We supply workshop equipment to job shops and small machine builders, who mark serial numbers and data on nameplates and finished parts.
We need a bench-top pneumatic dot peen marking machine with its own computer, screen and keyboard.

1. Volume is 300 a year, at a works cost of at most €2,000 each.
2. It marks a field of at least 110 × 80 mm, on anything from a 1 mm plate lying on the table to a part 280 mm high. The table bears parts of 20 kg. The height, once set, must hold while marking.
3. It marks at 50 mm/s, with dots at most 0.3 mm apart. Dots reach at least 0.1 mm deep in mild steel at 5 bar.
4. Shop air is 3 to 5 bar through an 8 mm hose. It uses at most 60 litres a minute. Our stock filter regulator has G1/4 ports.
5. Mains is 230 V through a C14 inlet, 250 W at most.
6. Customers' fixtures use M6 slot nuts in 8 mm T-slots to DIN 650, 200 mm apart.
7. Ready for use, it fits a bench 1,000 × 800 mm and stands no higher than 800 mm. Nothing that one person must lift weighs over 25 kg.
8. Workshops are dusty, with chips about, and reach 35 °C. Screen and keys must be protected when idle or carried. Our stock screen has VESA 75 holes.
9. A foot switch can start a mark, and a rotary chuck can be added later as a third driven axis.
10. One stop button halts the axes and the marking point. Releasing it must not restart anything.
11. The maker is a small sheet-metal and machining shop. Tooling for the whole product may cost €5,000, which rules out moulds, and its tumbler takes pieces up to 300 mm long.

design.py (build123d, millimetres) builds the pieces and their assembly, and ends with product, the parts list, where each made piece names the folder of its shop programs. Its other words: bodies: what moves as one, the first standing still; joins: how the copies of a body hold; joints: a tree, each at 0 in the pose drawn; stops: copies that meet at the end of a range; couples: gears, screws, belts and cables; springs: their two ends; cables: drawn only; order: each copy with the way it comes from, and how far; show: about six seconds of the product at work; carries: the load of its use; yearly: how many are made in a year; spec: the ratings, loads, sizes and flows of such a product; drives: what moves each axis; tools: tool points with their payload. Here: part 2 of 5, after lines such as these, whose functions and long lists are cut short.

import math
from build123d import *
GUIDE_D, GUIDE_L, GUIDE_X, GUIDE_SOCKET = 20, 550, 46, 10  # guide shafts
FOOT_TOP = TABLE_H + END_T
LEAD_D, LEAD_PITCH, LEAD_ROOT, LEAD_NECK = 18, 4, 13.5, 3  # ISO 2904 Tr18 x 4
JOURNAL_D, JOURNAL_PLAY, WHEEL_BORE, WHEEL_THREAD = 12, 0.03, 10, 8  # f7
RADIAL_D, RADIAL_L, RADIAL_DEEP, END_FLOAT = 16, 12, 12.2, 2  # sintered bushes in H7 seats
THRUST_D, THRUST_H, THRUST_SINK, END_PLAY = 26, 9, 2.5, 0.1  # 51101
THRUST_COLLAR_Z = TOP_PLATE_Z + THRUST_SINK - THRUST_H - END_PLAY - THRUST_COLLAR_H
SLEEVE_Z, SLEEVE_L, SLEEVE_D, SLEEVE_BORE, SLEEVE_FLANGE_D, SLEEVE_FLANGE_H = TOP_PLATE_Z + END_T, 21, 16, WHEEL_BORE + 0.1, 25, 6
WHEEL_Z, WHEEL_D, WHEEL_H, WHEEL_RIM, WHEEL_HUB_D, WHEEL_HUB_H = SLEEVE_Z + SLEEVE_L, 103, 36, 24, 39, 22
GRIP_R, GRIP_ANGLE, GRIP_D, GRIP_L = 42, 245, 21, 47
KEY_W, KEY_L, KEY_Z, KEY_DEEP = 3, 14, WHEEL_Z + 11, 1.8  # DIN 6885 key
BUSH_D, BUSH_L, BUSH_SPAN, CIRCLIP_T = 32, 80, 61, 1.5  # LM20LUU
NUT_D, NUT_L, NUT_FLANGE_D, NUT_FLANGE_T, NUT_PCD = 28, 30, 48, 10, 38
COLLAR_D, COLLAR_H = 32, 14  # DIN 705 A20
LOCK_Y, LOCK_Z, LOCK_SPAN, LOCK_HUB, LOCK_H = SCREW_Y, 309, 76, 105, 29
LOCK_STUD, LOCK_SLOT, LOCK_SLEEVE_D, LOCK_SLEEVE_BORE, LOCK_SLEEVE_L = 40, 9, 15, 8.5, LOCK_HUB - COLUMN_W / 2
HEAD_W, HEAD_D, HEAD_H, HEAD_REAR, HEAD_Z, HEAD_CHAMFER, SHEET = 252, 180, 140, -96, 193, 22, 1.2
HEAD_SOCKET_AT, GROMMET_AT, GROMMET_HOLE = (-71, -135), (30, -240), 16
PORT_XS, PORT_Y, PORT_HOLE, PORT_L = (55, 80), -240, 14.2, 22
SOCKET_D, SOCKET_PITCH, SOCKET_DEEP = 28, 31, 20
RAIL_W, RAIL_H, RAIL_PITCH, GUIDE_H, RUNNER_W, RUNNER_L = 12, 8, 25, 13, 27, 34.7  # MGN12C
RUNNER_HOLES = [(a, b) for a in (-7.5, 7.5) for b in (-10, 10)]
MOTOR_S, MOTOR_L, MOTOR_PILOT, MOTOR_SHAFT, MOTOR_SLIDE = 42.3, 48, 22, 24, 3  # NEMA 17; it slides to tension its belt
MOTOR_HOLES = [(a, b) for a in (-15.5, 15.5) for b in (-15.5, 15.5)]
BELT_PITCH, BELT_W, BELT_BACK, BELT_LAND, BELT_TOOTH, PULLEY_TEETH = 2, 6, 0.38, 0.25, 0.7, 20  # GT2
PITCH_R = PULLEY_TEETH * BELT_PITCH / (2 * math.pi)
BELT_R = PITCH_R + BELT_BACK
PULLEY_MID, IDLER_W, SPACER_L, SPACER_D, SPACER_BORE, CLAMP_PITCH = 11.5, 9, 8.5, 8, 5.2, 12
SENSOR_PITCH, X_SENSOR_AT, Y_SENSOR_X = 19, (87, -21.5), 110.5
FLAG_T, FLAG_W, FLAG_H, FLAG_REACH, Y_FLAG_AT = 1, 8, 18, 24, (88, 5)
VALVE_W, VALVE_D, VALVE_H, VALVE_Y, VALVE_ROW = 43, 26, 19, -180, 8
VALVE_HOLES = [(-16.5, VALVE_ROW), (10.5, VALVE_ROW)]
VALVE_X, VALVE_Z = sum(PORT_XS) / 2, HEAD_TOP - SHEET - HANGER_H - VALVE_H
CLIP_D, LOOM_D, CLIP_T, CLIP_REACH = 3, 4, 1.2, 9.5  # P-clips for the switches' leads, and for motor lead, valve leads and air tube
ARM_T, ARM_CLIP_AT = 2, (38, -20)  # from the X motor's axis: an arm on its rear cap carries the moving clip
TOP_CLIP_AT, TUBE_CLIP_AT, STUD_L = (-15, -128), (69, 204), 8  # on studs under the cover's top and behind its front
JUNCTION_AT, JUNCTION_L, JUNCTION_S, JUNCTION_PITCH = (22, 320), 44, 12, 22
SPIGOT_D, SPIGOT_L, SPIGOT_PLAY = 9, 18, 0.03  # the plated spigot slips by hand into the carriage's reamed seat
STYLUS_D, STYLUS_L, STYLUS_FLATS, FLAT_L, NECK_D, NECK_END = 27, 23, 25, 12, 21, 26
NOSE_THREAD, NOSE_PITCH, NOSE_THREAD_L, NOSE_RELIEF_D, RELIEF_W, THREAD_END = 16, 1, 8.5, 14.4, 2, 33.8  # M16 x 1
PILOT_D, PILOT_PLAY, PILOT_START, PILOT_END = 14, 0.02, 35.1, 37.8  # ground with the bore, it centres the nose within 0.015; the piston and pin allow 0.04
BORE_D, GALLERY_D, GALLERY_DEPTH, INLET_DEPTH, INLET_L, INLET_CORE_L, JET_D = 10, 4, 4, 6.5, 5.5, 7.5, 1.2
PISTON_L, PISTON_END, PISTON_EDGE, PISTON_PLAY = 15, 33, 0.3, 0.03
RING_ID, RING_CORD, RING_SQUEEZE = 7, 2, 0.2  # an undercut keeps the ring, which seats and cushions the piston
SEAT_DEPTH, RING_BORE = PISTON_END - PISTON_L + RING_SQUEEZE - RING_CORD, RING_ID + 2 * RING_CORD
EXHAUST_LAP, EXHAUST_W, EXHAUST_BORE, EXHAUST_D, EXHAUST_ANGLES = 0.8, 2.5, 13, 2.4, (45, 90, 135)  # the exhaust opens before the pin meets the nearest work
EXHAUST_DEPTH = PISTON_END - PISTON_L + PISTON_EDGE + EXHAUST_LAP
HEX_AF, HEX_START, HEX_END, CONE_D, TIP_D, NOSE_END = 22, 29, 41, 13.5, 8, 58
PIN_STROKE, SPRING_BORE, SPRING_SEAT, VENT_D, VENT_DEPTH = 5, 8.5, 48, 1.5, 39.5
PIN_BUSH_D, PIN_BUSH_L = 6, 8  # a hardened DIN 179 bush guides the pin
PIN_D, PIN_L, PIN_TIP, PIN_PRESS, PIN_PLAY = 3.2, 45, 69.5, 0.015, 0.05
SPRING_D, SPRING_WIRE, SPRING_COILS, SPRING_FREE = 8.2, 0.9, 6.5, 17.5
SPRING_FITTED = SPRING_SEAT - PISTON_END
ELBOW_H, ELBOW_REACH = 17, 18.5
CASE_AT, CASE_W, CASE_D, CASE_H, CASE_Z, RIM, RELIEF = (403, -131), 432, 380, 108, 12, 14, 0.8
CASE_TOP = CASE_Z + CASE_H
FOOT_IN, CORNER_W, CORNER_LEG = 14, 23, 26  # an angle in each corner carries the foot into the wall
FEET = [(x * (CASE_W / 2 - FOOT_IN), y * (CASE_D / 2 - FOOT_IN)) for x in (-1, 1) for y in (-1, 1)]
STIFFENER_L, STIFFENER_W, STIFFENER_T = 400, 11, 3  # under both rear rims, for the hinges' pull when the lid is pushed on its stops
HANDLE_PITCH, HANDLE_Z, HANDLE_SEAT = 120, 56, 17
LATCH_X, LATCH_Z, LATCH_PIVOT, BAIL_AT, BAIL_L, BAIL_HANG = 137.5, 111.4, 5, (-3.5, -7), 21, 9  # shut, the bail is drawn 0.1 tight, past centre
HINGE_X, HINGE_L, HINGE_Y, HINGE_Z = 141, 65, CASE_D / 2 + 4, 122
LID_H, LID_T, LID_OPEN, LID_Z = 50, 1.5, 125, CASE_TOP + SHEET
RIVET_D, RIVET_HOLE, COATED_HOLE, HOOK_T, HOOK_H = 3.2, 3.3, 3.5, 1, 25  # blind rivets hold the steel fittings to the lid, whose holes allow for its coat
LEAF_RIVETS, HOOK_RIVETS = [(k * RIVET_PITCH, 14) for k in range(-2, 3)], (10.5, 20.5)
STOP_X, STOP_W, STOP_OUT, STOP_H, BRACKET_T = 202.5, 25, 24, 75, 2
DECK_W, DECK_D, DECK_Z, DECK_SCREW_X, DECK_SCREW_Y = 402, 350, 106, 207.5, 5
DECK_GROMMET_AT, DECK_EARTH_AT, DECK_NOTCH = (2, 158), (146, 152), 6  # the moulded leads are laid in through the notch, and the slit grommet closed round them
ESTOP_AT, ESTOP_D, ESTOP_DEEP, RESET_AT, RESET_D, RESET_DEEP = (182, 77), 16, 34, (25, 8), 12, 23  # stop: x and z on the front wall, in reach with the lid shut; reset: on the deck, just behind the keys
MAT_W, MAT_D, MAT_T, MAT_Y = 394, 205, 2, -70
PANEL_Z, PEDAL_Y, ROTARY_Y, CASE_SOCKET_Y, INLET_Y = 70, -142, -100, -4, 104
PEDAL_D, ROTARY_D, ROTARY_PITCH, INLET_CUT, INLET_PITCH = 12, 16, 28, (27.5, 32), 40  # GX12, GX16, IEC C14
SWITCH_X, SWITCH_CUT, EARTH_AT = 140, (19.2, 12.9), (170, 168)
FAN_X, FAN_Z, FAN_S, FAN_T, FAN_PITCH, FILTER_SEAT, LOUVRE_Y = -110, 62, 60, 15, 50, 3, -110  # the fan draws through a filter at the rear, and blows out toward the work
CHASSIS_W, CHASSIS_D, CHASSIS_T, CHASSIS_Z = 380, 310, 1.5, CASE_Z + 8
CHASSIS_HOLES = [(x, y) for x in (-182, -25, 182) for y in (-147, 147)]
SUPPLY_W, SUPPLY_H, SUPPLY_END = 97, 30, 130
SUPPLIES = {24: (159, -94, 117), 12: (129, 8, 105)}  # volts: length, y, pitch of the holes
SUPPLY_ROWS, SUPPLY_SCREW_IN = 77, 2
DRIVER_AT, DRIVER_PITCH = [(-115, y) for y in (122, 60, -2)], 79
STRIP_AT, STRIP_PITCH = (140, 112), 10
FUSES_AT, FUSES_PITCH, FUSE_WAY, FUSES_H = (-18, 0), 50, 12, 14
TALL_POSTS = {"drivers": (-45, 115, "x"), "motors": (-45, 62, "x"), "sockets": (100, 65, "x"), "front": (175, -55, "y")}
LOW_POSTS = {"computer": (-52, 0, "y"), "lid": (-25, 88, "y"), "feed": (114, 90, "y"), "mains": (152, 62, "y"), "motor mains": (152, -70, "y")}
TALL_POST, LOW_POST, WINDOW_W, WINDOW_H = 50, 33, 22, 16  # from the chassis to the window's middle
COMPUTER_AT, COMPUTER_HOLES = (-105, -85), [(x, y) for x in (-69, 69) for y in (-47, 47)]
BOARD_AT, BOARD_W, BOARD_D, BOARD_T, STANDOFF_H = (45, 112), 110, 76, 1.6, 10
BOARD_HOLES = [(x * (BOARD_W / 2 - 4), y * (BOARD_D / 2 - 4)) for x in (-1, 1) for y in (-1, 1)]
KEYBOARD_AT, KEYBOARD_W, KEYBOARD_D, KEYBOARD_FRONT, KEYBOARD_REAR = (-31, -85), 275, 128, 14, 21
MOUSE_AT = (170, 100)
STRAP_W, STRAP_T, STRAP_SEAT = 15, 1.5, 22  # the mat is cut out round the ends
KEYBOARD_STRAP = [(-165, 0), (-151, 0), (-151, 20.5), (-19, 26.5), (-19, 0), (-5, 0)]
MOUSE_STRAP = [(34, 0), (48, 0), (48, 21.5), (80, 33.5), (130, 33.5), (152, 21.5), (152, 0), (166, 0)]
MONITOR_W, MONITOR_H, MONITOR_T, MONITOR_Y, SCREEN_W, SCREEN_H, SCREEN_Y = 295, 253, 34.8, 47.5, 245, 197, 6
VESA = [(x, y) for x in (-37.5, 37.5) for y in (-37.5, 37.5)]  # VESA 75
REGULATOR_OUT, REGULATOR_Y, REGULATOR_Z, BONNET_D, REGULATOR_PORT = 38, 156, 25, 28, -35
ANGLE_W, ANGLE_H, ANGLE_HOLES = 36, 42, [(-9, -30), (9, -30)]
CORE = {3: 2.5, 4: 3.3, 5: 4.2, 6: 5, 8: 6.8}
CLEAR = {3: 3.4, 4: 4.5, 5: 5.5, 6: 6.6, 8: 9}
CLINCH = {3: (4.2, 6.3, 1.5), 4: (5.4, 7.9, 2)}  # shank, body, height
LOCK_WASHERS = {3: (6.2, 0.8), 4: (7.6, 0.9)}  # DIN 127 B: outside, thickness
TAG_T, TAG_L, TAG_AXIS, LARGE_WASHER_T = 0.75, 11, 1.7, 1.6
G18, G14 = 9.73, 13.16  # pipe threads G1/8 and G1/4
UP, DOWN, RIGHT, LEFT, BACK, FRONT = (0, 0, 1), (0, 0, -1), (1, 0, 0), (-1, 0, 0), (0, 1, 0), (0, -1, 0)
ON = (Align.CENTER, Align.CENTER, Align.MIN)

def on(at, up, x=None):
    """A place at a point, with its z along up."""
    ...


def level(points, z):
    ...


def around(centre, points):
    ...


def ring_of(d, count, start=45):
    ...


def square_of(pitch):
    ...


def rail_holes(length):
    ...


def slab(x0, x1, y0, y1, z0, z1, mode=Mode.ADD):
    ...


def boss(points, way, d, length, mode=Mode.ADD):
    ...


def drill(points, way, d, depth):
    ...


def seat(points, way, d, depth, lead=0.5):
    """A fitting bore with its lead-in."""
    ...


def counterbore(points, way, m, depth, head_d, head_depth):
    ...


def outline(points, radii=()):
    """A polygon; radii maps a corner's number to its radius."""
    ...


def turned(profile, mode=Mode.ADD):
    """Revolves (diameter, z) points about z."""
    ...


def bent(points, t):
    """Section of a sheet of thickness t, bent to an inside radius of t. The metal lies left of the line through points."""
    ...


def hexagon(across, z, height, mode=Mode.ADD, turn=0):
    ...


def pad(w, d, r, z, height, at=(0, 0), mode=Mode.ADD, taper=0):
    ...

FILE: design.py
def make_home_flag():
    w, h = FLAG_W / 2, FLAG_H / 2
    with BuildPart() as flag:
        extrude(outline([(-w, -h), (w, -h), (w, 0), (FLAG_REACH, 0), (FLAG_REACH, h), (-w, h)], {k: 1 for k in (0, 1, 2, 5)}), amount=FLAG_T)
        drill([(0, side * CLAMP_PITCH / 2, 0) for side in (-1, 1)], UP, CLEAR[3], FLAG_T)
    return flag.part


ARM_SCREWS = [(x, y) for x, y in MOTOR_HOLES if x > 0]
ARM_CLIP_SCREW = (ARM_CLIP_AT[0] - CLIP_REACH, ARM_CLIP_AT[1])


def make_lead_arm():
    """About the X motor's axis; z = 0 lies on its rear cap."""
    (x, y), s = ARM_CLIP_AT, MOTOR_S / 2
    with BuildPart() as arm:
        extrude(outline([(10, y - 6), (x + 3, y - 6), (x + 3, y + 6), (s, y + 6), (s, s), (10, s)], {k: 2 for k in range(6)}), amount=ARM_T)
        drill(level(ARM_SCREWS, 0), UP, CLEAR[3], ARM_T)
        drill([(*ARM_CLIP_SCREW, 0)], UP, CLEAR[4], ARM_T)
    return arm.part


# ---------------------------------------------------------------- stylus

EXHAUST_WAYS = [(math.cos(math.radians(angle)), math.sin(math.radians(angle)), 0) for angle in EXHAUST_ANGLES]
EXHAUST_MID = EXHAUST_DEPTH + EXHAUST_W / 2


def make_stylus_body():
    spigot, pilot = SPIGOT_D - SPIGOT_PLAY, PILOT_D - PILOT_PLAY
    with BuildPart() as body:
        turned([(0, SPIGOT_L), (spigot - 1, SPIGOT_L), (spigot, SPIGOT_L - 0.5), (spigot, 0), (STYLUS_D, 0), (STYLUS_D, -STYLUS_L), (NECK_D, -NECK_END),
                (NOSE_RELIEF_D, -NECK_END), (NOSE_RELIEF_D, -NECK_END - RELIEF_W), (NOSE_THREAD, -NECK_END - RELIEF_W), (NOSE_THREAD, 1 - THREAD_END),
                (pilot, -THREAD_END), (pilot, 0.3 - PILOT_END), (pilot - 0.6, -PILOT_END), (0, -PILOT_END)])
        seat([(0, 0, -PILOT_END)], UP, BORE_D, PILOT_END - SEAT_DEPTH, 0.4)
        drill([(0, 0, -SEAT_DEPTH)], DOWN, RING_BORE, RING_CORD)
        drill([(0, 0, -SEAT_DEPTH)], UP, GALLERY_D, SEAT_DEPTH - GALLERY_DEPTH)
        drill([(0, 0, -EXHAUST_DEPTH)], DOWN, EXHAUST_BORE, EXHAUST_W)
        for way in EXHAUST_WAYS:
            with Locations(on((0, 0, -EXHAUST_MID), way, UP)):
                Cylinder(EXHAUST_D / 2, STYLUS_D, align=ON, mode=Mode.SUBTRACT)
        for turn in (-90, 0, 90):  # two spanner flats and the elbow's seat
            with Locations(Rot(0, 0, turn)):
                slab(STYLUS_FLATS / 2, STYLUS_D, -STYLUS_D / 2, STYLUS_D / 2, -FLAT_L, 0, Mode.SUBTRACT)
        drill([(STYLUS_FLATS / 2, 0, -INLET_DEPTH)], LEFT, 5, INLET_L)
        drill([(STYLUS_FLATS / 2, 0, -INLET_DEPTH)], LEFT, CORE[5], INLET_CORE_L)
        drill([(STYLUS_FLATS / 2, 0, -INLET_DEPTH)], LEFT, JET_D, STYLUS_FLATS / 2)
    return body.part


NOSE_FLOOR = PISTON_END + PIN_STROKE
HEX_CORNERS = 26


def make_stylus_nose():
    with BuildPart() as nose:
        turned([(0, -NECK_END), (NECK_D, -NECK_END), (HEX_CORNERS, -HEX_START), (HEX_CORNERS, 1 - HEX_END), (HEX_AF - 1, -HEX_END - 0.5), (CONE_D, -HEX_END - 0.5), (TIP_D, -NOSE_END), (0, -NOSE_END)])
        hexagon(HEX_AF, -NOSE_END, NOSE_END, Mode.INTERSECT, 30)
        drill([(0, 0, -NECK_END)], DOWN, NOSE_THREAD, NOSE_THREAD_L)
        drill([(0, 0, -NECK_END)], DOWN, NOSE_THREAD - NOSE_PITCH, PILOT_START - NECK_END)
        seat([(0, 0, -PILOT_START)], DOWN, PILOT_D, NOSE_FLOOR - PILOT_START, 0.3)  # its floor ends the stroke
        drill([(0, 0, -NECK_END)], DOWN, SPRING_BORE, SPRING_SEAT - NECK_END)
        drill([(0, 0, -SPRING_SEAT)], DOWN, PIN_BUSH_D, PIN_BUSH_L)
        drill([(0, 0, -SPRING_SEAT)], DOWN, PIN_BUSH_D - 0.2, PIN_BUSH_L + 0.6)
        drill([(0, 0, -SPRING_SEAT)], DOWN, PIN_D + 0.4, NOSE_END)
        drill([(0, 0, -VENT_DEPTH)], LEFT, VENT_D, HEX_AF)
    return nose.part


PIN_SEAT = PISTON_END - (PIN_TIP - PIN_L)


def make_piston():
    d, edge = BORE_D - PISTON_PLAY, PISTON_EDGE
    with BuildPart() as piston:
        turned([(0, 0), (d - 2 * edge, 0), (d, edge), (d, PISTON_L - edge), (d - 2 * edge, PISTON_L), (0, PISTON_L)])
        drill([(0, 0, 0)], UP, PIN_D - PIN_PRESS, PIN_SEAT)
        drill([(0, 0, 0)], UP, PIN_D - 0.2, PIN_SEAT + 0.6)
    return piston.part


def make_return_spring():
    with BuildPart() as spring:
        turned([(SPRING_D - 2 * SPRING_WIRE, 0), (SPRING_D, 0), (SPRING_D, SPRING_FITTED), (SPRING_D - 2 * SPRING_WIRE, SPRING_FITTED)])
    return spring.part


# ---------------------------------------------------------------- controller case

def tray(h, t):
    """One blank folded to a box h high, with a mitred rim turned in."""
    # The corner seams, mitres and reliefs are TIG welded shut and ground before the coat; they are drawn open, as folded
    w, d, r = CASE_W / 2, CASE_D / 2, 2 * t
    section = lambda half: bent([(RIM - half, h), (-half, h), (-half, 0), (half, 0), (half, h), (half - RIM, h)], t)
    with BuildPart() as box:
        for plane, half, along in ((Plane.YZ, d, w), (Plane.XZ, w, d)):
            with BuildPart(mode=Mode.PRIVATE) as channel:
                extrude(plane * section(half), amount=along - r - RELIEF, both=True)
                for a in (-1, 1):
                    for b in (-1, 1):
                        mitre = [(a * (half - r), b * (along - r - RELIEF)), (a * (half - RIM - 1), b * (along - RIM - 1 - RELIEF)), (a * (half - RIM - 1), b * along), (a * (half - r), b * along)]
                        extrude(Pos(0, 0, h - r) * outline([p if half == w else p[::-1] for p in mitre]), amount=r, mode=Mode.SUBTRACT)
            add(channel.part)
        for side in (-1, 1):  # the walls run on to close the corners
            with Locations((0, side * (d - t / 2), h / 2)):
                Box(CASE_W, t, h - 2 * r)
            with Locations((side * (w - t / 2), 0, h / 2)):
                Box(t, CASE_D - r - 0.4, h - 2 * r)
        with Locations((0, 0, r / 2)):  # long reliefs let the punch of the side walls pass between the rims
            with GridLocations(CASE_W - r, CASE_D - RIM - r - 0.5, 2, 2):
                Box(r, RIM + 0.5 - r, r, mode=Mode.SUBTRACT)
    return box.part


SOCKET_SCREWS = around((CASE_SOCKET_Y, PANEL_Z), square_of(SOCKET_PITCH))
ROTARY_SCREWS = [(ROTARY_Y + side * ROTARY_PITCH / 2, PANEL_Z) for side in (-1, 1)]
INLET_SCREWS = [(INLET_Y + side * INLET_PITCH / 2, PANEL_Z) for side in (-1, 1)]
FAN_SCREWS = around((FAN_X, FAN_Z), square_of(FAN_PITCH))
DECK_SCREWS = [(side * DECK_SCREW_X, DECK_SCREW_Y) for side in (-1, 1)]


def make_case():
    w, d = CASE_W / 2, CASE_D / 2
    right = lambda points: [(w, y, z - CASE_Z) for y, z in points]
    with BuildPart() as case:
        add(tray(CASE_H, SHEET))
        drill(level(FEET, 0), UP, CLEAR[4], SHEET)
        drill(level(CHASSIS_HOLES, 0), UP, CLINCH[3][0], SHEET)
        drill([(*EARTH_AT, 0)], UP, 4, SHEET)
        drill(level(DECK_SCREWS, CASE_H), DOWN, CLINCH[3][0], SHEET)
        drill([(side * HANDLE_PITCH / 2, -d, HANDLE_Z - CASE_Z) for side in (-1, 1)], BACK, CLEAR[6], SHEET)
        drill([(ESTOP_AT[0], -d, ESTOP_AT[1] - CASE_Z)], BACK, ESTOP_D + 0.2, SHEET)
        for y, size in ((PEDAL_Y, PEDAL_D + 0.2), (ROTARY_Y, ROTARY_D + 0.2), (CASE_SOCKET_Y, SOCKET_D + 0.5)):
            drill(right([(y, PANEL_Z)]), LEFT, size, SHEET)
        drill(right(SOCKET_SCREWS + ROTARY_SCREWS + INLET_SCREWS), LEFT, CLEAR[3], SHEET)
        drill([(x, d, z - CASE_Z) for x, z in FAN_SCREWS], FRONT, CLEAR[4], SHEET)
        with BuildSketch(Plane.YZ.offset(w)):
            with Locations((INLET_Y, PANEL_Z - CASE_Z)):
                RectangleRounded(*INLET_CUT, 1)
        extrude(amount=-SHEET, mode=Mode.SUBTRACT)
        with BuildSketch(Plane.XZ.offset(-d)):  # mains switch and the fan's grille
            with Locations((SWITCH_X, PANEL_Z - CASE_Z)):
                Rectangle(*SWITCH_CUT)
            for k in range(-3, 4):
                with Locations((FAN_X + 7 * k, FAN_Z - CASE_Z)):
                    SlotOverall(52 - 7 * abs(k), 4, rotation=90)
        extrude(amount=SHEET, mode=Mode.SUBTRACT)
        with BuildSketch(Plane.YZ.offset(-w)):  # air outlet
            with Locations((LOUVRE_Y, FAN_Z - CASE_Z)):
                with GridLocations(8, 1, 10, 1):
                    SlotOverall(50, 4, rotation=90)
        extrude(amount=SHEET, mode=Mode.SUBTRACT)
    return case.part


def make_corner_angle():
    """x runs in from the case's side wall, z up from its floor."""
    with BuildPart() as angle:
        extrude(Plane.XZ * bent([(0, CORNER_LEG), (0, 0), (CORNER_LEG, 0)], BRACKET_T), amount=CORNER_W / 2, both=True)
        drill([(FOOT_IN - SHEET, 0, 0)], UP, CLINCH[4][0], BRACKET_T)
    return angle.part


def make_rim_stiffener():
    with BuildPart() as stiffener:
        Box(STIFFENER_L, STIFFENER_W, STIFFENER_T, align=ON)
    return stiffener.part


def make_lid_stiffener():
    return make_rim_stiffener()


# x, and z over the lid's top panel
LID_LEAF_RIVETS = [(side * HINGE_X + x, LID_Z + LID_H - HINGE_Z - z) for side in (-1, 1) for x, z in LEAF_RIVETS]
LID_HOOK_RIVETS = [(side * LATCH_X, LID_H - z) for side in (-1, 1) for z in HOOK_RIVETS]


def make_lid():
    with BuildPart() as lid:
        add(tray(LID_H, LID_T))
        drill(level(around((0, MONITOR_Y), VESA), 0), UP, CLEAR[4], LID_T)
        drill([(x, -y, LID_H) for x, y in DECK_SCREWS], DOWN, 6.5, LID_T)  # these pass over the deck's screws
        drill([(CASE_W / 2, REGULATOR_Y + y, REGULATOR_Z + z) for z, y in ANGLE_HOLES], LEFT, CLEAR[4], LID_T)
        drill([(x, -CASE_D / 2, z) for x, z in LID_LEAF_RIVETS], BACK, COATED_HOLE, LID_T)
        drill([(x, CASE_D / 2, z) for x, z in LID_HOOK_RIVETS], FRONT, COATED_HOLE, LID_T)
    return lid.part


def strap_ends(way):
    """Where its two screws stand, along y."""
    return [(a[0] + b[0]) / 2 for a, b in (way[:2], way[-2:])]


STRAP_SCREWS = [(x, y) for x, way in ((KEYBOARD_AT[0], KEYBOARD_STRAP), (MOUSE_AT[0], MOUSE_STRAP)) for y in strap_ends(way)]


def make_deck():
    """z = 0 is the floor's underside; its side flanges lie on the case's rim."""
    w, d, top = DECK_W / 2, DECK_D / 2, CASE_TOP - DECK_Z + SHEET
    edge, inset = CASE_W / 2 - 1.5, 2 * SHEET + RELIEF
    with BuildPart() as deck:
        extrude(Plane.XZ * bent([(-edge, top), (-w, top), (-w, 0), (w, 0), (w, top), (edge, top)], SHEET), amount=d - inset, both=True)
        extrude(Plane.YZ * bent([(-d, top), (-d, 0), (d, 0), (d, top)], SHEET), amount=w - inset, both=True)
        drill(level(DECK_SCREWS, top), UP, CLEAR[3], SHEET)
        drill([(*DECK_GROMMET_AT, 0)], UP, GROMMET_HOLE, SHEET)
        with Locations((*DECK_GROMMET_AT, 0)):
            Box(DECK_NOTCH, d, top, align=(Align.CENTER, Align.MIN, Align.MIN), mode=Mode.SUBTRACT)
        drill([(*DECK_EARTH_AT, 0)], UP, CLEAR[4], SHEET)
        drill([(*RESET_AT, 0)], UP, RESET_D + 0.2, SHEET)
        drill(level(STRAP_SCREWS, 0), UP, CLINCH[3][0], SHEET)
    return deck.part


def make_mat():
    with BuildPart() as mat:
        pad(MAT_W, MAT_D, 5, 0, MAT_T)
        drill([(RESET_AT[0], RESET_AT[1] - MAT_Y, 0)], UP, RESET_D + 6, MAT_T)
        drill([(x, y - MAT_Y, 0) for x, y in STRAP_SCREWS[:2]], UP, STRAP_SEAT, MAT_T)
    return mat.part


def make_lid_stop():
    w = STOP_W / 2
    with BuildPart() as stop:
        extrude(bent([(w, 0), (w, STOP_OUT), (-w, STOP_OUT), (-w, 0)], BRACKET_T), amount=STOP_H)
    return stop.part


def make_regulator_bracket():
    """x runs out from the lid's wall; the regulator hangs under y = 0."""
    with BuildPart() as bracket:
        extrude(bent([(REGULATOR_OUT + ANGLE_W / 2, BRACKET_T), (0, BRACKET_T), (0, -ANGLE_H)], BRACKET_T), amount=ANGLE_W / 2, both=True)
        fillet(bracket.edges().filter_by(Axis.Y).group_by(Axis.X)[-1], ANGLE_W / 2 - 4)
        fillet(bracket.edges().filter_by(Axis.X).group_by(Axis.Y)[0], 4)
        drill([(REGULATOR_OUT, 0, 0)], BACK, BONNET_D + 0.5, BRACKET_T)
        drill([(0, y, z) for z, y in ANGLE_HOLES], RIGHT, CLEAR[4], BRACKET_T)
    return bracket.part


def supply_holes(volts):
    return [(a * SUPPLIES[volts][2] / 2, b * SUPPLY_ROWS / 2) for a in (-1, 1) for b in (-1, 1)]


SUPPLY_AT = {volts: (SUPPLY_END - length / 2, y) for volts, (length, y, pitch) in SUPPLIES.items()}
SUPPLY_SCREWS = [p for volts in SUPPLIES for p in around(SUPPLY_AT[volts], supply_holes(volts))]
DRIVER_SCREWS = [(x + side * DRIVER_PITCH / 2, y) for x, y in DRIVER_AT for side in (-1, 1)]
STRIP_SCREWS = around(STRIP_AT, [(0, -STRIP_PITCH / 2), (0, STRIP_PITCH / 2)])
FUSES_SCREWS = around(FUSES_AT, [(0, -FUSES_PITCH / 2), (0, FUSES_PITCH / 2)])
UNIT_NUTS = DRIVER_SCREWS + STRIP_SCREWS + FUSES_SCREWS
POST_FEET = [(x, y) for x, y, way in (*TALL_POSTS.values(), *LOW_POSTS.values())]
STANDOFFS = around(COMPUTER_AT, COMPUTER_HOLES) + around(BOARD_AT, BOARD_HOLES)


def make_chassis():
    with BuildPart() as chassis:
        pad(CHASSIS_W, CHASSIS_D, 5, 0, CHASSIS_T)
        drill(level(CHASSIS_HOLES + SUPPLY_SCREWS + POST_FEET, 0), UP, CLEAR[3], CHASSIS_T)
        drill(level(UNIT_NUTS + STANDOFFS, 0), UP, CLINCH[3][0], CHASSIS_T)
    return chassis.part


def make_motion_board():
    with BuildPart() as board:
        Box(BOARD_W, BOARD_D, BOARD_T, align=ON)
        drill(level(BOARD_HOLES, 0), UP, 3.2, BOARD_T)
    return board.part


# ---------------------------------------------------------------- bought: fasteners

CAP_HEADS = {3: (5.5, 2.5), 4: (7, 3), 5: (8.5, 4), 6: (10, 5), 8: (13, 6)}  # head, key
NUTS = {3: (5.5, 2.4), 4: (7, 3.2), 6: (10, 5.2), 8: (13, 6.8)}  # across flats, height


def shank(m, length):
    return [(m, 0.12 * m - length), (0.76 * m, -length), (0, -length)]


def make_cap_screw(m, length):
    """ISO 4762"""
    head, key = CAP_HEADS[m]
    with BuildPart() as screw:
        turned([(0, m), (0.9 * head, m), (head, 0.9 * m), (head, 0), (m, 0), *shank(m, length)])
        hexagon(key, 0.45 * m, m, Mode.SUBTRACT)
    return screw.part


def make_button_screw(m, length):
    """ISO 7380"""
    head, high = 1.9 * m, 0.55 * m
    with BuildPart() as screw:
        turned([(0, high), (0.41 * head, high), (0.72 * head, 0.75 * high), (0.91 * head, 0.4 * high), (head, 0.15 * high), (head, 0), (m, 0), *shank(m, length)])
        hexagon(0.5 * m + 0.5, 0.4 * high, high, Mode.SUBTRACT)
    return screw.part


def make_flat_screw(m, length):
    """ISO 10642"""
    with BuildPart() as screw:
        turned([(0, 0), (2.24 * m, 0), (m, -0.62 * m), *shank(m, length)])
        hexagon(0.5 * m + 0.5, -0.44 * m, m, Mode.SUBTRACT)
    return screw.part


def make_set_screw(m, length):
    """ISO 4026"""
    with BuildPart() as screw:
        turned([(0, 0), (m, 0), *shank(m, length)])
        hexagon(m / 2, -0.39 * length, length, Mode.SUBTRACT)
    return screw.part

def make_nut(m, across=None, high=None):
    across, high = (across, high) if across else NUTS[m]
    with BuildPart() as nut:
        turned([(m, 0), (across, 0), (1.2 * across, 0.06 * across), (1.2 * across, high - 0.06 * across), (across, high), (m, high)])
        hexagon(across, 0, high, Mode.INTERSECT)
    return nut.part


def make_lock_nut(m):
    """ISO 7040"""
    across, high = NUTS[m]
    with BuildPart() as nut:
        add(make_nut(m))
        turned([(m, high), (0.94 * across, high), (0.8 * across, high + 0.3 * m), (m, high + 0.3 * m)])
    return nut.part


def make_ring(inside, outside, length):
    """Washers, standoffs, sleeves and ferrite beads."""
    with BuildPart() as ring:
        Cylinder(outside / 2, length, align=ON)
        Hole(inside / 2)
    return ring.part


def make_lock_washer(m):
    """DIN 127 B, pressed flat."""
    outside, thick = LOCK_WASHERS[m]
    with BuildPart() as washer:
        add(make_ring(m + 0.1, outside, thick))
        slab(0, outside, -0.15, 0.15, 0, thick, Mode.SUBTRACT)
    return washer.part


def make_pin(d, length):
    """Dowels and studs."""
    with BuildPart() as pin:
        Cylinder(d / 2, length, align=ON)
        chamfer(pin.edges().filter_by(GeomType.CIRCLE), 0.1 * d)
    return pin.part


def make_rivet(grip):
    """A blind rivet as set, with the stub of its mandrel."""
    with BuildPart() as rivet:
        turned([(0, 0.4), (2, 0.4), (2, 1.3), (4.3, 1.05), (6.7, 0.45), (6.7, 0), (RIVET_D, 0), (RIVET_D, -grip), (4.6, -grip - 0.4), (4.6, -grip - 1.6), (3.4, -grip - 3.2), (2.9, -grip - 4.4), (0, -grip - 4.4)])
    return rivet.part


def make_clinch_nut(m):
    hole, body, high = CLINCH[m]
    with BuildPart() as nut:
        turned([(m, -0.9), (hole, -0.9), (hole, 0), (body, 0), (body, high), (m, high)])
    return nut.part


# ---------------------------------------------------------------- bought: lift

def key_slot(x0, x1, z, mode):
    with BuildSketch(Plane.YZ.offset(x0)) as key:
        with Locations((0, z)):
            SlotOverall(KEY_L, KEY_W, rotation=90)
    extrude(key.sketch, amount=x1 - x0, mode=mode)


LEAD_END, JOURNAL_END, WHEEL_SEAT_END = (z - FOOT_TOP for z in (THRUST_COLLAR_Z, SLEEVE_Z, WHEEL_Z + WHEEL_HUB_H - 1))
LEAD_L = LEAD_END - LEAD_NECK - END_FLOAT


def make_lead_screw():
    """z = 0 is level with the foot's top. The neck, turned to the thread's root, gives the collar a whole shoulder."""
    journal, wheel, tip = JOURNAL_D - JOURNAL_PLAY, WHEEL_BORE - 0.02, WHEEL_SEAT_END + 14
    with BuildPart() as screw:
        turned([(0, -RADIAL_L), (journal - 1, -RADIAL_L), (journal, 0.5 - RADIAL_L), (journal, END_FLOAT), (LEAD_D, END_FLOAT), (LEAD_D, LEAD_END - LEAD_NECK),
                (LEAD_ROOT, LEAD_END - LEAD_NECK), (LEAD_ROOT, LEAD_END), (journal, LEAD_END), (journal, JOURNAL_END - 0.5), (journal - 0.3, JOURNAL_END), (wheel, JOURNAL_END),
                (wheel, WHEEL_SEAT_END - 0.5), (wheel - 1, WHEEL_SEAT_END), (WHEEL_THREAD, WHEEL_SEAT_END), (WHEEL_THREAD, tip - 1), (WHEEL_THREAD - 2, tip), (0, tip)])
        key_slot(WHEEL_BORE / 2 - KEY_DEEP, WHEEL_BORE, KEY_Z - FOOT_TOP, Mode.SUBTRACT)
    return screw.part


def make_bush(bore, outside, length, edge):
    """The screw's sintered bushes and the pin's hardened one."""
    with BuildPart() as bush:
        add(make_ring(bore, outside, length))
        chamfer(bush.edges().filter_by(GeomType.CIRCLE), edge)
    return bush.part


def make_key():
    with BuildPart() as key:
        key_slot(0, KEY_W, 0, Mode.ADD)
    return key.part


def make_lift_nut():
    with BuildPart() as nut:
        turned([(LEAD_D, -NUT_FLANGE_T), (NUT_FLANGE_D, -NUT_FLANGE_T), (NUT_FLANGE_D, 0), (NUT_D - 0.05, 0), (NUT_D - 0.05, NUT_L - 0.5), (NUT_D - 1, NUT_L), (LEAD_D, NUT_L)])
        drill(level(ring_of(NUT_PCD, 4), 0), DOWN, CLEAR[5], NUT_FLANGE_T)
    return nut.part


def make_thrust_race():
    """The housing washer with its caged balls."""
    with BuildPart() as race:
        add(make_ring(JOURNAL_D + 1, THRUST_D, 3.2))
        add(Pos(0, 0, THRUST_H / 2 - 0.8) * make_ring(JOURNAL_D + 1.5, THRUST_D - 1.5, 1.6))
        with Locations((0, 0, THRUST_H / 2)):
            with PolarLocations((JOURNAL_D + THRUST_D) / 4, 11):
                Sphere(2.38)
    return race.part


def make_thrust_washer():
    with BuildPart() as washer:
        add(make_ring(JOURNAL_D, THRUST_D - 0.3, 3.2))
        with Locations((0, 0, THRUST_H / 2)):
            Torus((JOURNAL_D + THRUST_D) / 4, 2.4, mode=Mode.SUBTRACT)
    return washer.part


def make_ball_bush():
    end = (BUSH_L - BUSH_SPAN) / 2
    with BuildPart() as bush:
        add(make_ring(GUIDE_D + 0.04, BUSH_D, BUSH_L))
        chamfer(bush.edges().filter_by(GeomType.CIRCLE), 0.6)
        for z in (end + 0.1, BUSH_L - end - 1.7):
            turned([(30.3, z), (BUSH_D, z), (BUSH_D, z + 1.6), (30.3, z + 1.6)], Mode.SUBTRACT)
    return bush.part


def make_circlip():
    """DIN 471 32 x 1.5"""
    with BuildPart() as clip:
        boss([(0, -0.8, 0)], UP, 36, CIRCLIP_T)
        boss([(-3.6, 17.6, 0), (3.6, 17.6, 0)], UP, 5.2, CIRCLIP_T)
        drill([(0, 0, 0)], UP, 30.3, CIRCLIP_T)
        drill([(-3.6, 17.8, 0), (3.6, 17.8, 0)], UP, 2.5, CIRCLIP_T)
        slab(-1.2, 1.2, 0, 22, 0, CIRCLIP_T, Mode.SUBTRACT)
    return clip.part


def make_stop_collar():
    with BuildPart() as collar:
        add(make_ring(GUIDE_D + 0.04, COLLAR_D, COLLAR_H))
        drill([(0, 0, COLLAR_H / 2)], FRONT, 6, COLLAR_D)
    return collar.part


def make_handwheel():
    under = WHEEL_H - WHEEL_RIM
    plan = [(WHEEL_BORE, 0), (WHEEL_HUB_D, 0), (WHEEL_HUB_D, 5), (61, under), (WHEEL_D, under), (WHEEL_D, WHEEL_H), (68, WHEEL_H), (60, WHEEL_HUB_H), (WHEEL_BORE, WHEEL_HUB_H)]
    with BuildPart() as wheel:
        revolve(Plane.XZ * outline([(d / 2, z) for d, z in plan], {1: 1, 4: 2, 5: 2.5, 6: 2, 7: 4}), Axis.Z)
        slab(0, WHEEL_BORE / 2 + 1.4, -KEY_W / 2, KEY_W / 2, 0, WHEEL_HUB_H, Mode.SUBTRACT)
        drill([(GRIP_R, 0, WHEEL_H)], DOWN, 6, 14)
    return wheel.part


def make_grip():
    plan = [(0, -11), (6, -11), (6, 0), (15, 0), (GRIP_D - 1, 22), (GRIP_D, GRIP_L), (0, GRIP_L)]
    with BuildPart() as grip:
        revolve(Plane.XZ * outline([(d / 2, z) for d, z in plan], {4: 80, 5: 2.5}), Axis.Z)
    return grip.part


def make_lock_knob():
    """z = 0 bears on the sleeve."""
    s = LOCK_SPAN / 2
    with BuildPart() as knob:
        turned([(0, LOCK_H - 4), (20, LOCK_H - 4), (22, 0), (8, 0), *shank(8, LOCK_STUD)])
        wings = outline([(-s, 3), (-10, 0), (10, 0), (s, 3), (s - 1.5, LOCK_H), (-s + 1.5, LOCK_H)], {0: 1.5, 3: 1.5, 4: 5, 5: 5})
        extrude(Plane.XZ * wings, amount=4, both=True)
    return knob.part


# ---------------------------------------------------------------- bought: stage

def rail_section(play):
    w, waist = RAIL_W / 2 + play, RAIL_W / 2 - 1 + play
    half = [(w, 0), (w, 3.6), (waist, 4.6), (waist, 5.4), (w, 6.4), (w, RAIL_H + play)]
    return Plane.YZ * outline(half + [(-y, z) for y, z in half[::-1]])


def make_rail(length):
    with BuildPart() as rail:
        extrude(rail_section(0), amount=length / 2, both=True)
        counterbore([(x, 0, RAIL_H) for x in rail_holes(length)], DOWN, 3, RAIL_H, 6, 4.5)
    return rail.part


def make_runner():
    with BuildPart() as runner:
        slab(-10.85, 10.85, -RUNNER_W / 2, RUNNER_W / 2, 3, GUIDE_H)
        slab(-RUNNER_L / 2, RUNNER_L / 2, 0.4 - RUNNER_W / 2, RUNNER_W / 2 - 0.4, 3, GUIDE_H - 0.5)  # end caps with wipers
        extrude(rail_section(0.1), amount=RUNNER_L, both=True, mode=Mode.SUBTRACT)
        drill(level(RUNNER_HOLES, GUIDE_H), DOWN, 3, 3.8)
    return runner.part


def motor_outline(corner):
    s = MOTOR_S / 2
    return outline([(a * (s - corner * (k == 0)), b * (s - corner * (k == 1))) for a, b, k in ((1, 1, 1), (1, 1, 0), (-1, 1, 0), (-1, 1, 1), (-1, -1, 1), (-1, -1, 0), (1, -1, 0), (1, -1, 1))])


def make_motor_flange():
    with BuildPart() as flange:
        extrude(motor_outline(4), amount=-8)
        boss([(0, 0, 0)], UP, MOTOR_PILOT, 2)
        drill([(0, 0, 2)], DOWN, 5.05, 10)
        drill(level(MOTOR_HOLES, 0), DOWN, 3, 5)
    return flange.part


def make_motor_stator():
    with BuildPart() as stator:
        extrude(Pos(0, 0, -8) * motor_outline(6), amount=17 - MOTOR_L)
        extrude(Pos(0, 0, -MOTOR_L) * motor_outline(4), amount=9)
        slab(MOTOR_S / 2, MOTOR_S / 2 + 4, -8, 8, 1 - MOTOR_L, 9 - MOTOR_L)  # keyed socket
        drill([(0, 0, -8)], DOWN, 5.05, MOTOR_L - 10)
        drill([(0, 0, -8)], DOWN, 26.4, MOTOR_L - 17)
        drill(level(MOTOR_HOLES, -MOTOR_L), UP, 3, 6)
    return stator.part


def make_motor_rotor():
    with BuildPart() as rotor:
        turned([(0, MOTOR_SHAFT), (4.4, MOTOR_SHAFT), (5, MOTOR_SHAFT - 0.3), (5, -10), (26, -10), (26, 11 - MOTOR_L), (5, 11 - MOTOR_L), (5, 2.05 - MOTOR_L), (0, 2.05 - MOTOR_L)])
        slab(2, 3, -3, 3, MOTOR_SHAFT - 15, MOTOR_SHAFT, Mode.SUBTRACT)
    return rotor.part


def pulley_teeth(z, width):
    r = PITCH_R - BELT_LAND
    with BuildSketch(Plane.XY.offset(z)) as teeth:
        Circle(r)
        with PolarLocations(r, PULLEY_TEETH, 180 / PULLEY_TEETH):
            Rectangle(2 * BELT_TOOTH + 0.1, 1.3, mode=Mode.SUBTRACT)
    extrude(teeth.sketch, amount=width)


def make_pulley():
    with BuildPart() as pulley:
        boss([(0, 0, 0)], UP, 16, PULLEY_MID - 3.5)
        pulley_teeth(PULLEY_MID - 3.5, 7)
        boss([(0, 0, PULLEY_MID + 3.5)], UP, 16, 1)
        drill([(0, 0, 0)], UP, 5, 16)
        drill([(0, 0, 3.5)], RIGHT, 3, 8)
    return pulley.part


def make_idler():
    with BuildPart() as idler:
        pulley_teeth(-3.3, 6.6)
        boss([(0, 0, -4.3), (0, 0, 3.3)], UP, 18, 1)
        drill([(0, 0, -IDLER_W / 2)], UP, SPACER_D + 0.05, IDLER_W)
    return idler.part


def make_belt(centres):
    """Endless, round pulleys at x = 0 and x = centres."""
    wrap = math.pi * PITCH_R

    def point(s, out):
        far, s = divmod(s, centres + wrap)
        a = max(s - centres, 0) / PITCH_R
        x, y = min(s, centres) + (PITCH_R + out) * math.sin(a), (PITCH_R + out) * math.cos(a)
        return (centres - x, -y) if far else (x, y)

    flanks = ((-0.6, 0), (-0.3, BELT_TOOTH), (0.3, BELT_TOOTH), (0.6, 0))
    teeth = [point((k + 0.5) * BELT_PITCH + s, -BELT_LAND - deep) for k in range(2 * centres // BELT_PITCH + PULLEY_TEETH) for s, deep in flanks]
    back = Pos(centres / 2, 0) * SlotCenterToCenter(centres, 2 * BELT_R).wire()
    with BuildPart() as belt:
        extrude(Pos(0, 0, -BELT_W / 2) * Face(back, [Wire.make_polygon(teeth)]), amount=BELT_W, dir=UP)
    return belt.part


def make_belt_clamp():
    """Toothed plate; the belt runs along x over z = 0."""
    with BuildPart() as clamp:
        slab(-6, 6, -9, 9, -5, 0)
        with GridLocations(BELT_PITCH, 1, 6, 1):
            Box(1.25, 18, 2 * BELT_TOOTH + 0.1, mode=Mode.SUBTRACT)
        drill([(0, side * CLAMP_PITCH / 2, 0) for side in (-1, 1)], DOWN, 3, 5)
    return clamp.part


def make_home_switch():
    with BuildPart() as switch:
        pad(25.4, 7, 2, 0, 3)
        for x in (-6.5, 2.5):
            slab(x, x + 4, -3.5, 3.5, 3, 12)
        drill([(side * SENSOR_PITCH / 2, 0, 0) for side in (-1, 1)], UP, CLEAR[3], 3)
    return switch.part


# ---------------------------------------------------------------- bought: air

def make_carbide_pin():
    with BuildPart() as pin:
        turned([(0, 0), (0.1, 0), (PIN_D, 2.7), (PIN_D, PIN_L - 0.3), (PIN_D - 0.6, PIN_L), (0, PIN_L)])
    return pin.part


def make_o_ring():
    with BuildPart() as ring:
        Torus((RING_ID + RING_CORD) / 2, RING_CORD / 2)
    return ring.part


def make_elbow_stud():
    with BuildPart() as stud:
        hexagon(8, 0, 4, turn=30)
        boss([(0, 0, -4)], UP, 5, 15)
        drill([(0, 0, -4)], UP, 2.5, 15)
    return stud.part


def make_elbow_body():
    with BuildPart() as body:
        turned([(0, 6), (8, 6), (9.5, 9), (9.5, ELBOW_H + 3), (7, ELBOW_H + 4.5), (0, ELBOW_H + 4.5)])
        boss([(0, 0, ELBOW_H)], RIGHT, 10.5, ELBOW_REACH - 2.2)
        drill([(0, 0, 6)], UP, 5, 5)
        drill([(0, 0, 6)], UP, 2.5, ELBOW_H - 5)
        drill([(0, 0, ELBOW_H)], RIGHT, 4, ELBOW_REACH)
        drill([(ELBOW_REACH - 2.2, 0, ELBOW_H)], LEFT, 6, 4)
    return body.part


def make_collar(tube, outside, high):
    """A push-in fitting's release collar; its collet lies below z = 0."""
    with BuildPart() as collar:
        turned([(tube, -4), (tube + 2, -4), (tube + 2, 0), (outside, 0), (outside, high), (tube, high)])
    return collar.part


def make_fitting(thread, tube, across, high, collet=0):
    with BuildPart() as fitting:
        hexagon(across, 0, 5, turn=30)
        turned([(0, -6), (thread, -6), (thread, 5), (tube + 5.8, 5), (tube + 5.8, high), (0, high)])
        drill([(0, 0, -6)], UP, tube - 1.5, high + 6)
        drill([(0, 0, 2)], UP, tube, high)
        if collet:
            drill([(0, 0, high)], DOWN, tube + 2, collet)
    return fitting.part


def make_air_port():
    """Flush bulkhead union for 6 mm tube."""
    with BuildPart() as port:
        turned([(6, -PORT_L), (12, -PORT_L), (12, -10), (14, -10), (14, 0), (18, 0), (16.5, 1.2), (11, 1.2), (11, -1), (6, -1)])
    return port.part


def make_valve():
    with BuildPart() as valve:
        pad(VALVE_W, VALVE_D, 1, 0, VALVE_H)
        drill([(x - VALVE_X, -VALVE_D / 2, VALVE_H / 2) for x in PORT_XS], BACK, G18, 8)
        drill([(VALVE_W / 2, 0, VALVE_H / 2)], LEFT, 5, 5)
        drill(level(VALVE_HOLES, 0), UP, CLEAR[3], VALVE_H)
    return valve.part


def make_valve_coil():
    with BuildPart() as coil:
        pad(26, 30, 2, 0.5, VALVE_H - 0.5, (0, VALVE_D / 2 + 15))
    return coil.part


def make_regulator_body():
    """z = 0 bears under the bracket; air passes along y, the gauge looks along x."""
    with BuildPart() as body:
        pad(39, 39, 2, -58, 14)
        pad(36, 36, 3, -44, 11)
        pad(40, 40, 3, -33, 12)
        boss([(0, -20.5, REGULATOR_PORT)], BACK, 22, 41)
        boss([(0, 0, REGULATOR_PORT)], RIGHT, 16, 20.5)
        drill([(0, -20.5, REGULATOR_PORT)], BACK, G14, 9)
        drill([(0, 20.5, REGULATOR_PORT)], FRONT, G14, 9)
        drill([(20.5, 0, REGULATOR_PORT)], LEFT, G18, 8)
        drill([(0, 0, -58)], UP, 8, 8)
        turned([(29, -58), (34, -58), (34, -52), (29, -52)], Mode.SUBTRACT)  # the bowl screws in here
    return body.part


def make_regulator_bonnet():
    with BuildPart() as bonnet:
        pad(40, 40, 5, -21, 9)
        turned([(0, -12), (36, -12), (34, 0), (BONNET_D, 0), (BONNET_D, 12), (26, 12), (26, 13), (27.8, 13), (27, 43), (23, 46), (0, 46)])
        drill([(x, y, 16) for x, y in ring_of(29.5, 12)], UP, 3, 32)  # the knob's flutes
        drill(level(square_of(30), -15), UP, 7, 12)
        boss(level(square_of(30), -15), UP, 5.5, 2.4)  # the heads of its four screws
    return bonnet.part


def make_regulator_bowl():
    plan = [(34, -58), (33, -66), (31, -102), (12, -113), (8, -113), (8, -111), (11.4, -111), (27, -101), (29, -52), (34, -52)]
    with BuildPart() as bowl:
        revolve(Plane.XZ * outline([(d / 2, z) for d, z in plan], {2: 10, 7: 8}), Axis.Z)
    return bowl.part


def make_filter_baffle():
    with BuildPart() as baffle:
        turned([(0, -51), (8, -51), (8, -78), (20, -78), (24, -82), (24, -83), (8, -83), (8, -88), (0, -88)])
    return baffle.part


def make_bowl_drain():
    with BuildPart() as drain:
        turned([(0, -111), (8, -111), (8, -113), (12, -113), (12, -117), (8, -117), (8, -122), (3, -122), (3, -125), (0, -125)])
    return drain.part


def make_gauge():
    with BuildPart() as gauge:
        turned([(0, -7), (G18, -7), (G18, 6), (40, 6), (42, 8), (42, 20), (43.5, 20), (43.5, 29), (39, 29), (39, 27), (0, 27)])
        hexagon(12, 0, 5)
    return gauge.part


def make_gauge_dial():
    with BuildPart() as dial:
        Cylinder(19.5, 1, align=ON)
        with PolarLocations(16, 11, -45, 270, endpoint=True):
            with Locations((0, 0, 1)):
                Box(4, 0.6, 0.6, mode=Mode.SUBTRACT)
        slab(-0.5, 0.5, -3, 14, 1, 1.5)
    return dial.part


# ---------------------------------------------------------------- bought: electrics

def contacts(d, z, rings):
    for share, count in rings:
        boss(level(ring_of(share * d, count), z), UP, 1.4, 6)


def make_head_socket():
    """Its square flange bears behind the panel at z = 0."""
    with BuildPart() as socket:
        pad(SOCKET_PITCH + 8, SOCKET_PITCH + 8, 4, -3, 3)
        boss([(0, 0, -SOCKET_DEEP)], UP, SOCKET_D - 3, SOCKET_DEEP)
        turned([(0, 0), (SOCKET_D, 0), (SOCKET_D, 11), (SOCKET_D - 2, 12), (SOCKET_D - 4, 12), (SOCKET_D - 4, 2), (0, 2)])
        slab(-1, 1, SOCKET_D / 2 - 3.2, SOCKET_D / 2 - 1.5, 2, 11)  # key
        contacts(SOCKET_D, 2, ((0.27, 5), (0.6, 11)))
        drill(level(square_of(SOCKET_PITCH), 0), DOWN, 3, 3)
    return socket.part


def make_pedal_socket():
    with BuildPart() as socket:
        turned([(0, -10), (PEDAL_D, -10), (PEDAL_D, 0), (15, 0), (15, 1.5), (PEDAL_D, 1.5), (PEDAL_D, 6), (PEDAL_D - 2.5, 6), (PEDAL_D - 2.5, -1), (0, -1)])
        contacts(PEDAL_D, -1, ((0.35, 2),))
    return socket.part


def make_rotary_socket():
    with BuildPart() as socket:
        with BuildSketch():
            Circle(10.5)
            with GridLocations(ROTARY_PITCH, 1, 2, 1):
                Circle(4)
            make_hull()
        extrude(amount=1.5)
        boss([(0, 0, -10)], UP, ROTARY_D, 14.5)
        drill([(0, 0, 4.5)], DOWN, ROTARY_D - 3, 7)
        contacts(ROTARY_D, -2.5, ((0.45, 4),))
        drill([(side * ROTARY_PITCH / 2, 0, 0) for side in (-1, 1)], UP, CLEAR[3], 1.5)
    return socket.part


INLET_DEEP = 32
INLET_TABS = {"N": (-7, 3), "L": (7, 3), "E": (0, 10)}


def make_mains_inlet():
    with BuildPart() as inlet:
        pad(31, 36, 3, 0, 3)
        extrude(outline([(-25, -3), (-15, -13), (15, -13), (25, -3), (25, 3), (15, 13), (-15, 13), (-25, 3)]), amount=3)
        pad(INLET_CUT[0] - 0.3, INLET_CUT[1] - 0.3, 2, -24, 24)
        extrude(Pos(0, 0, 3) * outline([(-12, -3), (12, -3), (12, 8), (7, 13), (-7, 13), (-12, 8)]), amount=-18, mode=Mode.SUBTRACT)
        pad(20, 8, 1, 2.4, 1, (0, -10), Mode.SUBTRACT)  # fuse drawer
        for x, y in INLET_TABS.values():
            slab(x - 1, x + 1, y - 2, y + 2, -INLET_DEEP, 0)
        drill([(side * INLET_PITCH / 2, 0, 0) for side in (-1, 1)], UP, CLEAR[3], 3)
    return inlet.part


def make_mains_switch():
    with BuildPart() as switch:
        slab(-10.5, 10.5, -7.5, 7.5, 0, 2)
        slab(-9.5, 9.5, -6.35, 6.35, -11, 0)
        extrude(Plane.XZ * outline([(-8.3, 2), (8.3, 2), (8.3, 5), (0, 3), (-8.3, 3)]), amount=5, both=True)
        for x in (-3.9, 3.1):
            slab(x, x + 0.8, -2.4, 2.4, -17.1, -11)
    return switch.part


def make_stop_button():
    with BuildPart() as button:
        turned([(0, -ESTOP_DEEP), (15, -ESTOP_DEEP), (15, -12), (ESTOP_D, -12), (ESTOP_D, 0), (20, 0), (20, 4), (14, 4), (14, 9), (29, 11), (29, 17), (22, 20.5), (0, 20.5)])
    return button.part


def make_reset_button():
    with BuildPart() as button:
        turned([(0, -RESET_DEEP), (7, -RESET_DEEP), (7, -18), (RESET_D, -18), (RESET_D, 0), (14, 0), (14, 1), (13, 1.5), (9, 1.5), (9, 1), (8.4, 1), (8.4, 1.5), (0, 1.5)])
    return button.part


def make_supply(volts):
    length = SUPPLIES[volts][0]
    end = length / 2
    with BuildPart() as supply:
        slab(-end, end, -SUPPLY_W / 2, SUPPLY_W / 2, 0, SUPPLY_H)
        slab(end - 17, end, -SUPPLY_W / 2 + 1, SUPPLY_W / 2 - 1, 16, SUPPLY_H, Mode.SUBTRACT)
        boss([(end - 6, 9.5 * k, 16) for k in range(-3, 4)], UP, 6.5, 2.5)  # terminals L, N, earth, two minus, two plus
        with Locations((-9, 0, SUPPLY_H)):
            with GridLocations(10, 40, int(length / 10) - 4, 2):
                Box(4, 32, 2, mode=Mode.SUBTRACT)
        drill(level(supply_holes(volts), 0), UP, 3, 2 * SUPPLY_SCREW_IN)
    return supply.part


def make_driver():
    with BuildPart() as driver:
        pad(DRIVER_PITCH + 7, 55, 2, 0, 3)
        slab(-35, 35, -27.5, 17.5, 3, 20)
        for x0, x1 in ((-34, -4), (2, 34)):  # plug-in terminals for signals and for power and motor
            slab(x0, x1, 17.5, 27.5, 3, 16)
        drill([(side * DRIVER_PITCH / 2, 0, 0) for side in (-1, 1)], UP, CLEAR[3], 3)
    return driver.part


def make_terminal_strip():
    with BuildPart() as strip:
        slab(-9, 9, -14, 14, 0, 4)
        for k in (-1, 0, 1):
            slab(-9, 9, k * STRIP_PITCH - 2, k * STRIP_PITCH + 2, 4, 10)
            boss([(x, k * STRIP_PITCH, 10) for x in (-5, 5)], UP, 4, 4)
        drill([(0, side * STRIP_PITCH / 2, 0) for side in (-1, 1)], UP, CLEAR[3], 4)
    return strip.part


def make_fuse_block():
    with BuildPart() as block:
        pad(30, FUSES_PITCH + 10, 3, 0, 3)
        pad(30, 3 * FUSE_WAY + 4, 1, 3, FUSES_H - 3)
        with Locations((0, 0, FUSES_H)):  # the blade fuses
            with GridLocations(1, FUSE_WAY, 1, 3):
                Box(11, 4, 6, align=ON)
        drill([(0, side * FUSES_PITCH / 2, 0) for side in (-1, 1)], UP, CLEAR[3], 3)
    return block.part


def make_wire_post(high):
    """The leads run along y through its window, which snaps open at the top."""
    with BuildPart() as post:
        boss([(0, 0, 0)], UP, 8, high - WINDOW_H / 2 - 1)
        with BuildSketch(Plane.XZ):
            with Locations((0, high)):
                RectangleRounded(WINDOW_W + 4, WINDOW_H + 4, 3)
                RectangleRounded(WINDOW_W, WINDOW_H, 1, mode=Mode.SUBTRACT)
            with Locations((0, high + WINDOW_H / 2)):
                Rectangle(0.8, 6, mode=Mode.SUBTRACT)
        extrude(amount=2, both=True)
        drill([(0, 0, 0)], UP, 3, 6)
    return post.part


COMPUTER_PORTS = {"power": -52, "video": -22, "link": 12, "usb": 36}


def make_computer():
    with BuildPart() as computer:
        pad(146, 102, 3, 0, BOARD_T)
        slab(-55, 15, -38, 18, BOARD_T, 6)
        with Locations((-20, -10, 6)):  # the processor's heat sink
            with GridLocations(7.5, 1, 10, 1):
                Box(2.5, 56, 16, align=ON)
        slab(28, 58, -38, 13, BOARD_T, 7)  # solid-state disc
        for x in COMPUTER_PORTS.values():
            slab(x - 9, x + 9, 34, 51, BOARD_T, 15)
        drill(level(COMPUTER_HOLES, 0), UP, 3.2, BOARD_T)
    return computer.part


def make_fan():
    with BuildPart() as fan:
        pad(FAN_S, FAN_S, 4, 0, FAN_T)
        drill([(0, 0, 0)], UP, FAN_S - 3, FAN_T)
        boss([(0, 0, 1)], UP, 25, FAN_T - 2)
        with Locations(Pos(0, 0, 2), Pos(0, 0, 2) * Rot(0, 0, 90)):
            Box(FAN_S - 2, 3, 2)
        with PolarLocations(19, 7):
            with Locations(Pos(0, 0, 8.5) * Rot(35, 0, 0)):
                Box(16, 12, 1)
        drill(level(square_of(FAN_PITCH), 0), UP, CLEAR[4], FAN_T)
    return fan.part


def make_fan_filter():
    """A frame on the wall, and over its mat a barred cover that snaps off for washing."""
    with BuildPart() as filter_:
        pad(FAN_S + 2, FAN_S + 2, 4, 0, 7)
        drill([(0, 0, 0)], UP, FAN_S - 4, 1)
        with BuildSketch(Plane.XY.offset(7)):
            for k in range(-3, 4):
                with Locations((7 * k, 0)):
                    SlotOverall(54 - 7 * abs(k), 5.5, rotation=90)
        extrude(amount=-1.5, mode=Mode.SUBTRACT)
        counterbore(level(square_of(FAN_PITCH), 7), DOWN, 4, 7, 8.2, 7 - FILTER_SEAT)
    return filter_.part


def make_grommet(slit=False):
    with BuildPart() as grommet:
        turned([(12, -SHEET - 1.5), (20, -SHEET - 1.5), (20, -SHEET), (GROMMET_HOLE, -SHEET), (GROMMET_HOLE, 0), (21, 0), (19, 1.2), (12, 1.2)])
        if slit:
            slab(-0.1, 0.1, -GROMMET_HOLE, 0, -5, 5, Mode.SUBTRACT)
    return grommet.part


def make_earth_tag():
    """Ring terminal; its wire leaves along x."""
    with BuildPart() as tag:
        boss([(0, 0, 0)], UP, 8, TAG_T)
        slab(0, 7, -1.4, 1.4, 0, TAG_T)
        boss([(TAG_L, 0, TAG_AXIS)], LEFT, 3.3, 4.8)
        drill([(TAG_L, 0, TAG_AXIS)], LEFT, 1.8, 4.8)
        drill([(0, 0, 0)], UP, 4.3, TAG_T)
    return tag.part


def make_cable_clip(d):
    """The lead runs along y above the origin."""
    with BuildPart() as clip:
        slab(0, CLIP_REACH + 5, -5, 5, 0, 2 * CLIP_T)
        fillet(clip.edges().filter_by(Axis.Z).group_by(Axis.X)[-1], 4)
        boss([(0, -5, d / 2 + CLIP_T)], BACK, d + 2 * CLIP_T, 10)
        drill([(0, -5, d / 2 + CLIP_T)], BACK, d, 10)
        drill([(CLIP_REACH, 0, 0)], UP, 4.4, 2 * CLIP_T)
    return clip.part


def make_weld_stud():
    with BuildPart() as stud:
        Cylinder(2, STUD_L, align=ON)
        chamfer(stud.edges().sort_by(Axis.Z)[-1], 0.4)
    return stud.part


PLUG_IN, PLUG_OUT = 6, 16


def make_junction():
    """The harness's receptacle, screwed down on z = 0; its keyed mouth looks along -x."""
    s, end = JUNCTION_S / 2, JUNCTION_L / 2
    with BuildPart() as junction:
        slab(-end, end, -s - 2, s + 2, 0, JUNCTION_S)
        slab(-end, PLUG_IN - end, -s - 0.5, s + 0.5, 1.5, JUNCTION_S - 1.5, Mode.SUBTRACT)
        slab(-end, PLUG_IN - end, 2, 4, 0.7, 1.5, Mode.SUBTRACT)
        counterbore([(side * JUNCTION_PITCH / 2, 0, JUNCTION_S) for side in (-1, 1)], DOWN, 3, JUNCTION_S, 6, JUNCTION_S - 3)
    return junction.part


def make_junction_plug():
    s, end = JUNCTION_S / 2, JUNCTION_L / 2
    with BuildPart() as plug:
        slab(-end - PLUG_OUT, PLUG_IN - end, -s - 0.5, s + 0.5, 1.5, JUNCTION_S - 1.5)
        slab(-end - 2, PLUG_IN - end, 2, 4, 0.7, 1.5)  # key
        slab(-end - 12, -end - 9, -2.5, 2.5, JUNCTION_S - 1.5, JUNCTION_S + 1)  # latch
        slab(-end - 12, 4 - end, -2.5, 2.5, JUNCTION_S, JUNCTION_S + 1)
    return plug.part


def make_cable_tie():
    """Drawn tight round the three leads under the deck's grommet, which it can't pass."""
    with BuildPart() as tie:
        boss([(0, 0, 0)], UP, 13.4, 3.6)
        slab(-3.2, 3.2, 5, 10, 0, 3.6)
        drill([(0, 0, 0)], UP, 11, 3.6)
    return tie.part


def make_monitor():
    with BuildPart() as monitor:
        pad(MONITOR_W - 50, MONITOR_H - 36, 10, 0, 14)
        pad(MONITOR_W, MONITOR_H, 4, 14, MONITOR_T - 14)
        chamfer(monitor.edges().group_by(Axis.Z)[-1], 1.5)
        pad(SCREEN_W + 6, SCREEN_H + 6, 4, MONITOR_T, -3, (0, SCREEN_Y), Mode.SUBTRACT, 45)
        slab(-SCREEN_W / 2, SCREEN_W / 2, SCREEN_Y - SCREEN_H / 2, SCREEN_Y + SCREEN_H / 2, MONITOR_T - 5, MONITOR_T, Mode.SUBTRACT)
        boss([(20 * k, 10 - MONITOR_H / 2, MONITOR_T) for k in range(-2, 3)], UP, 6, 0.8)
        drill(level(VESA, 0), UP, 4, 9)
    return monitor.part


def make_screen():
    with BuildPart() as screen:
        Box(SCREEN_W, SCREEN_H, 2, align=ON)
    return screen.part


KEY_ROWS = [[1, 1, 1, 1.25, 5, 1.25, 1, 1, 1, 1], [2.25] + [1] * 10 + [2.25], [1.75] + [1] * 11 + [1.75], [1.5] + [1] * 13, [1] * 13 + [1.5], [1] * 13 + [1.5]]
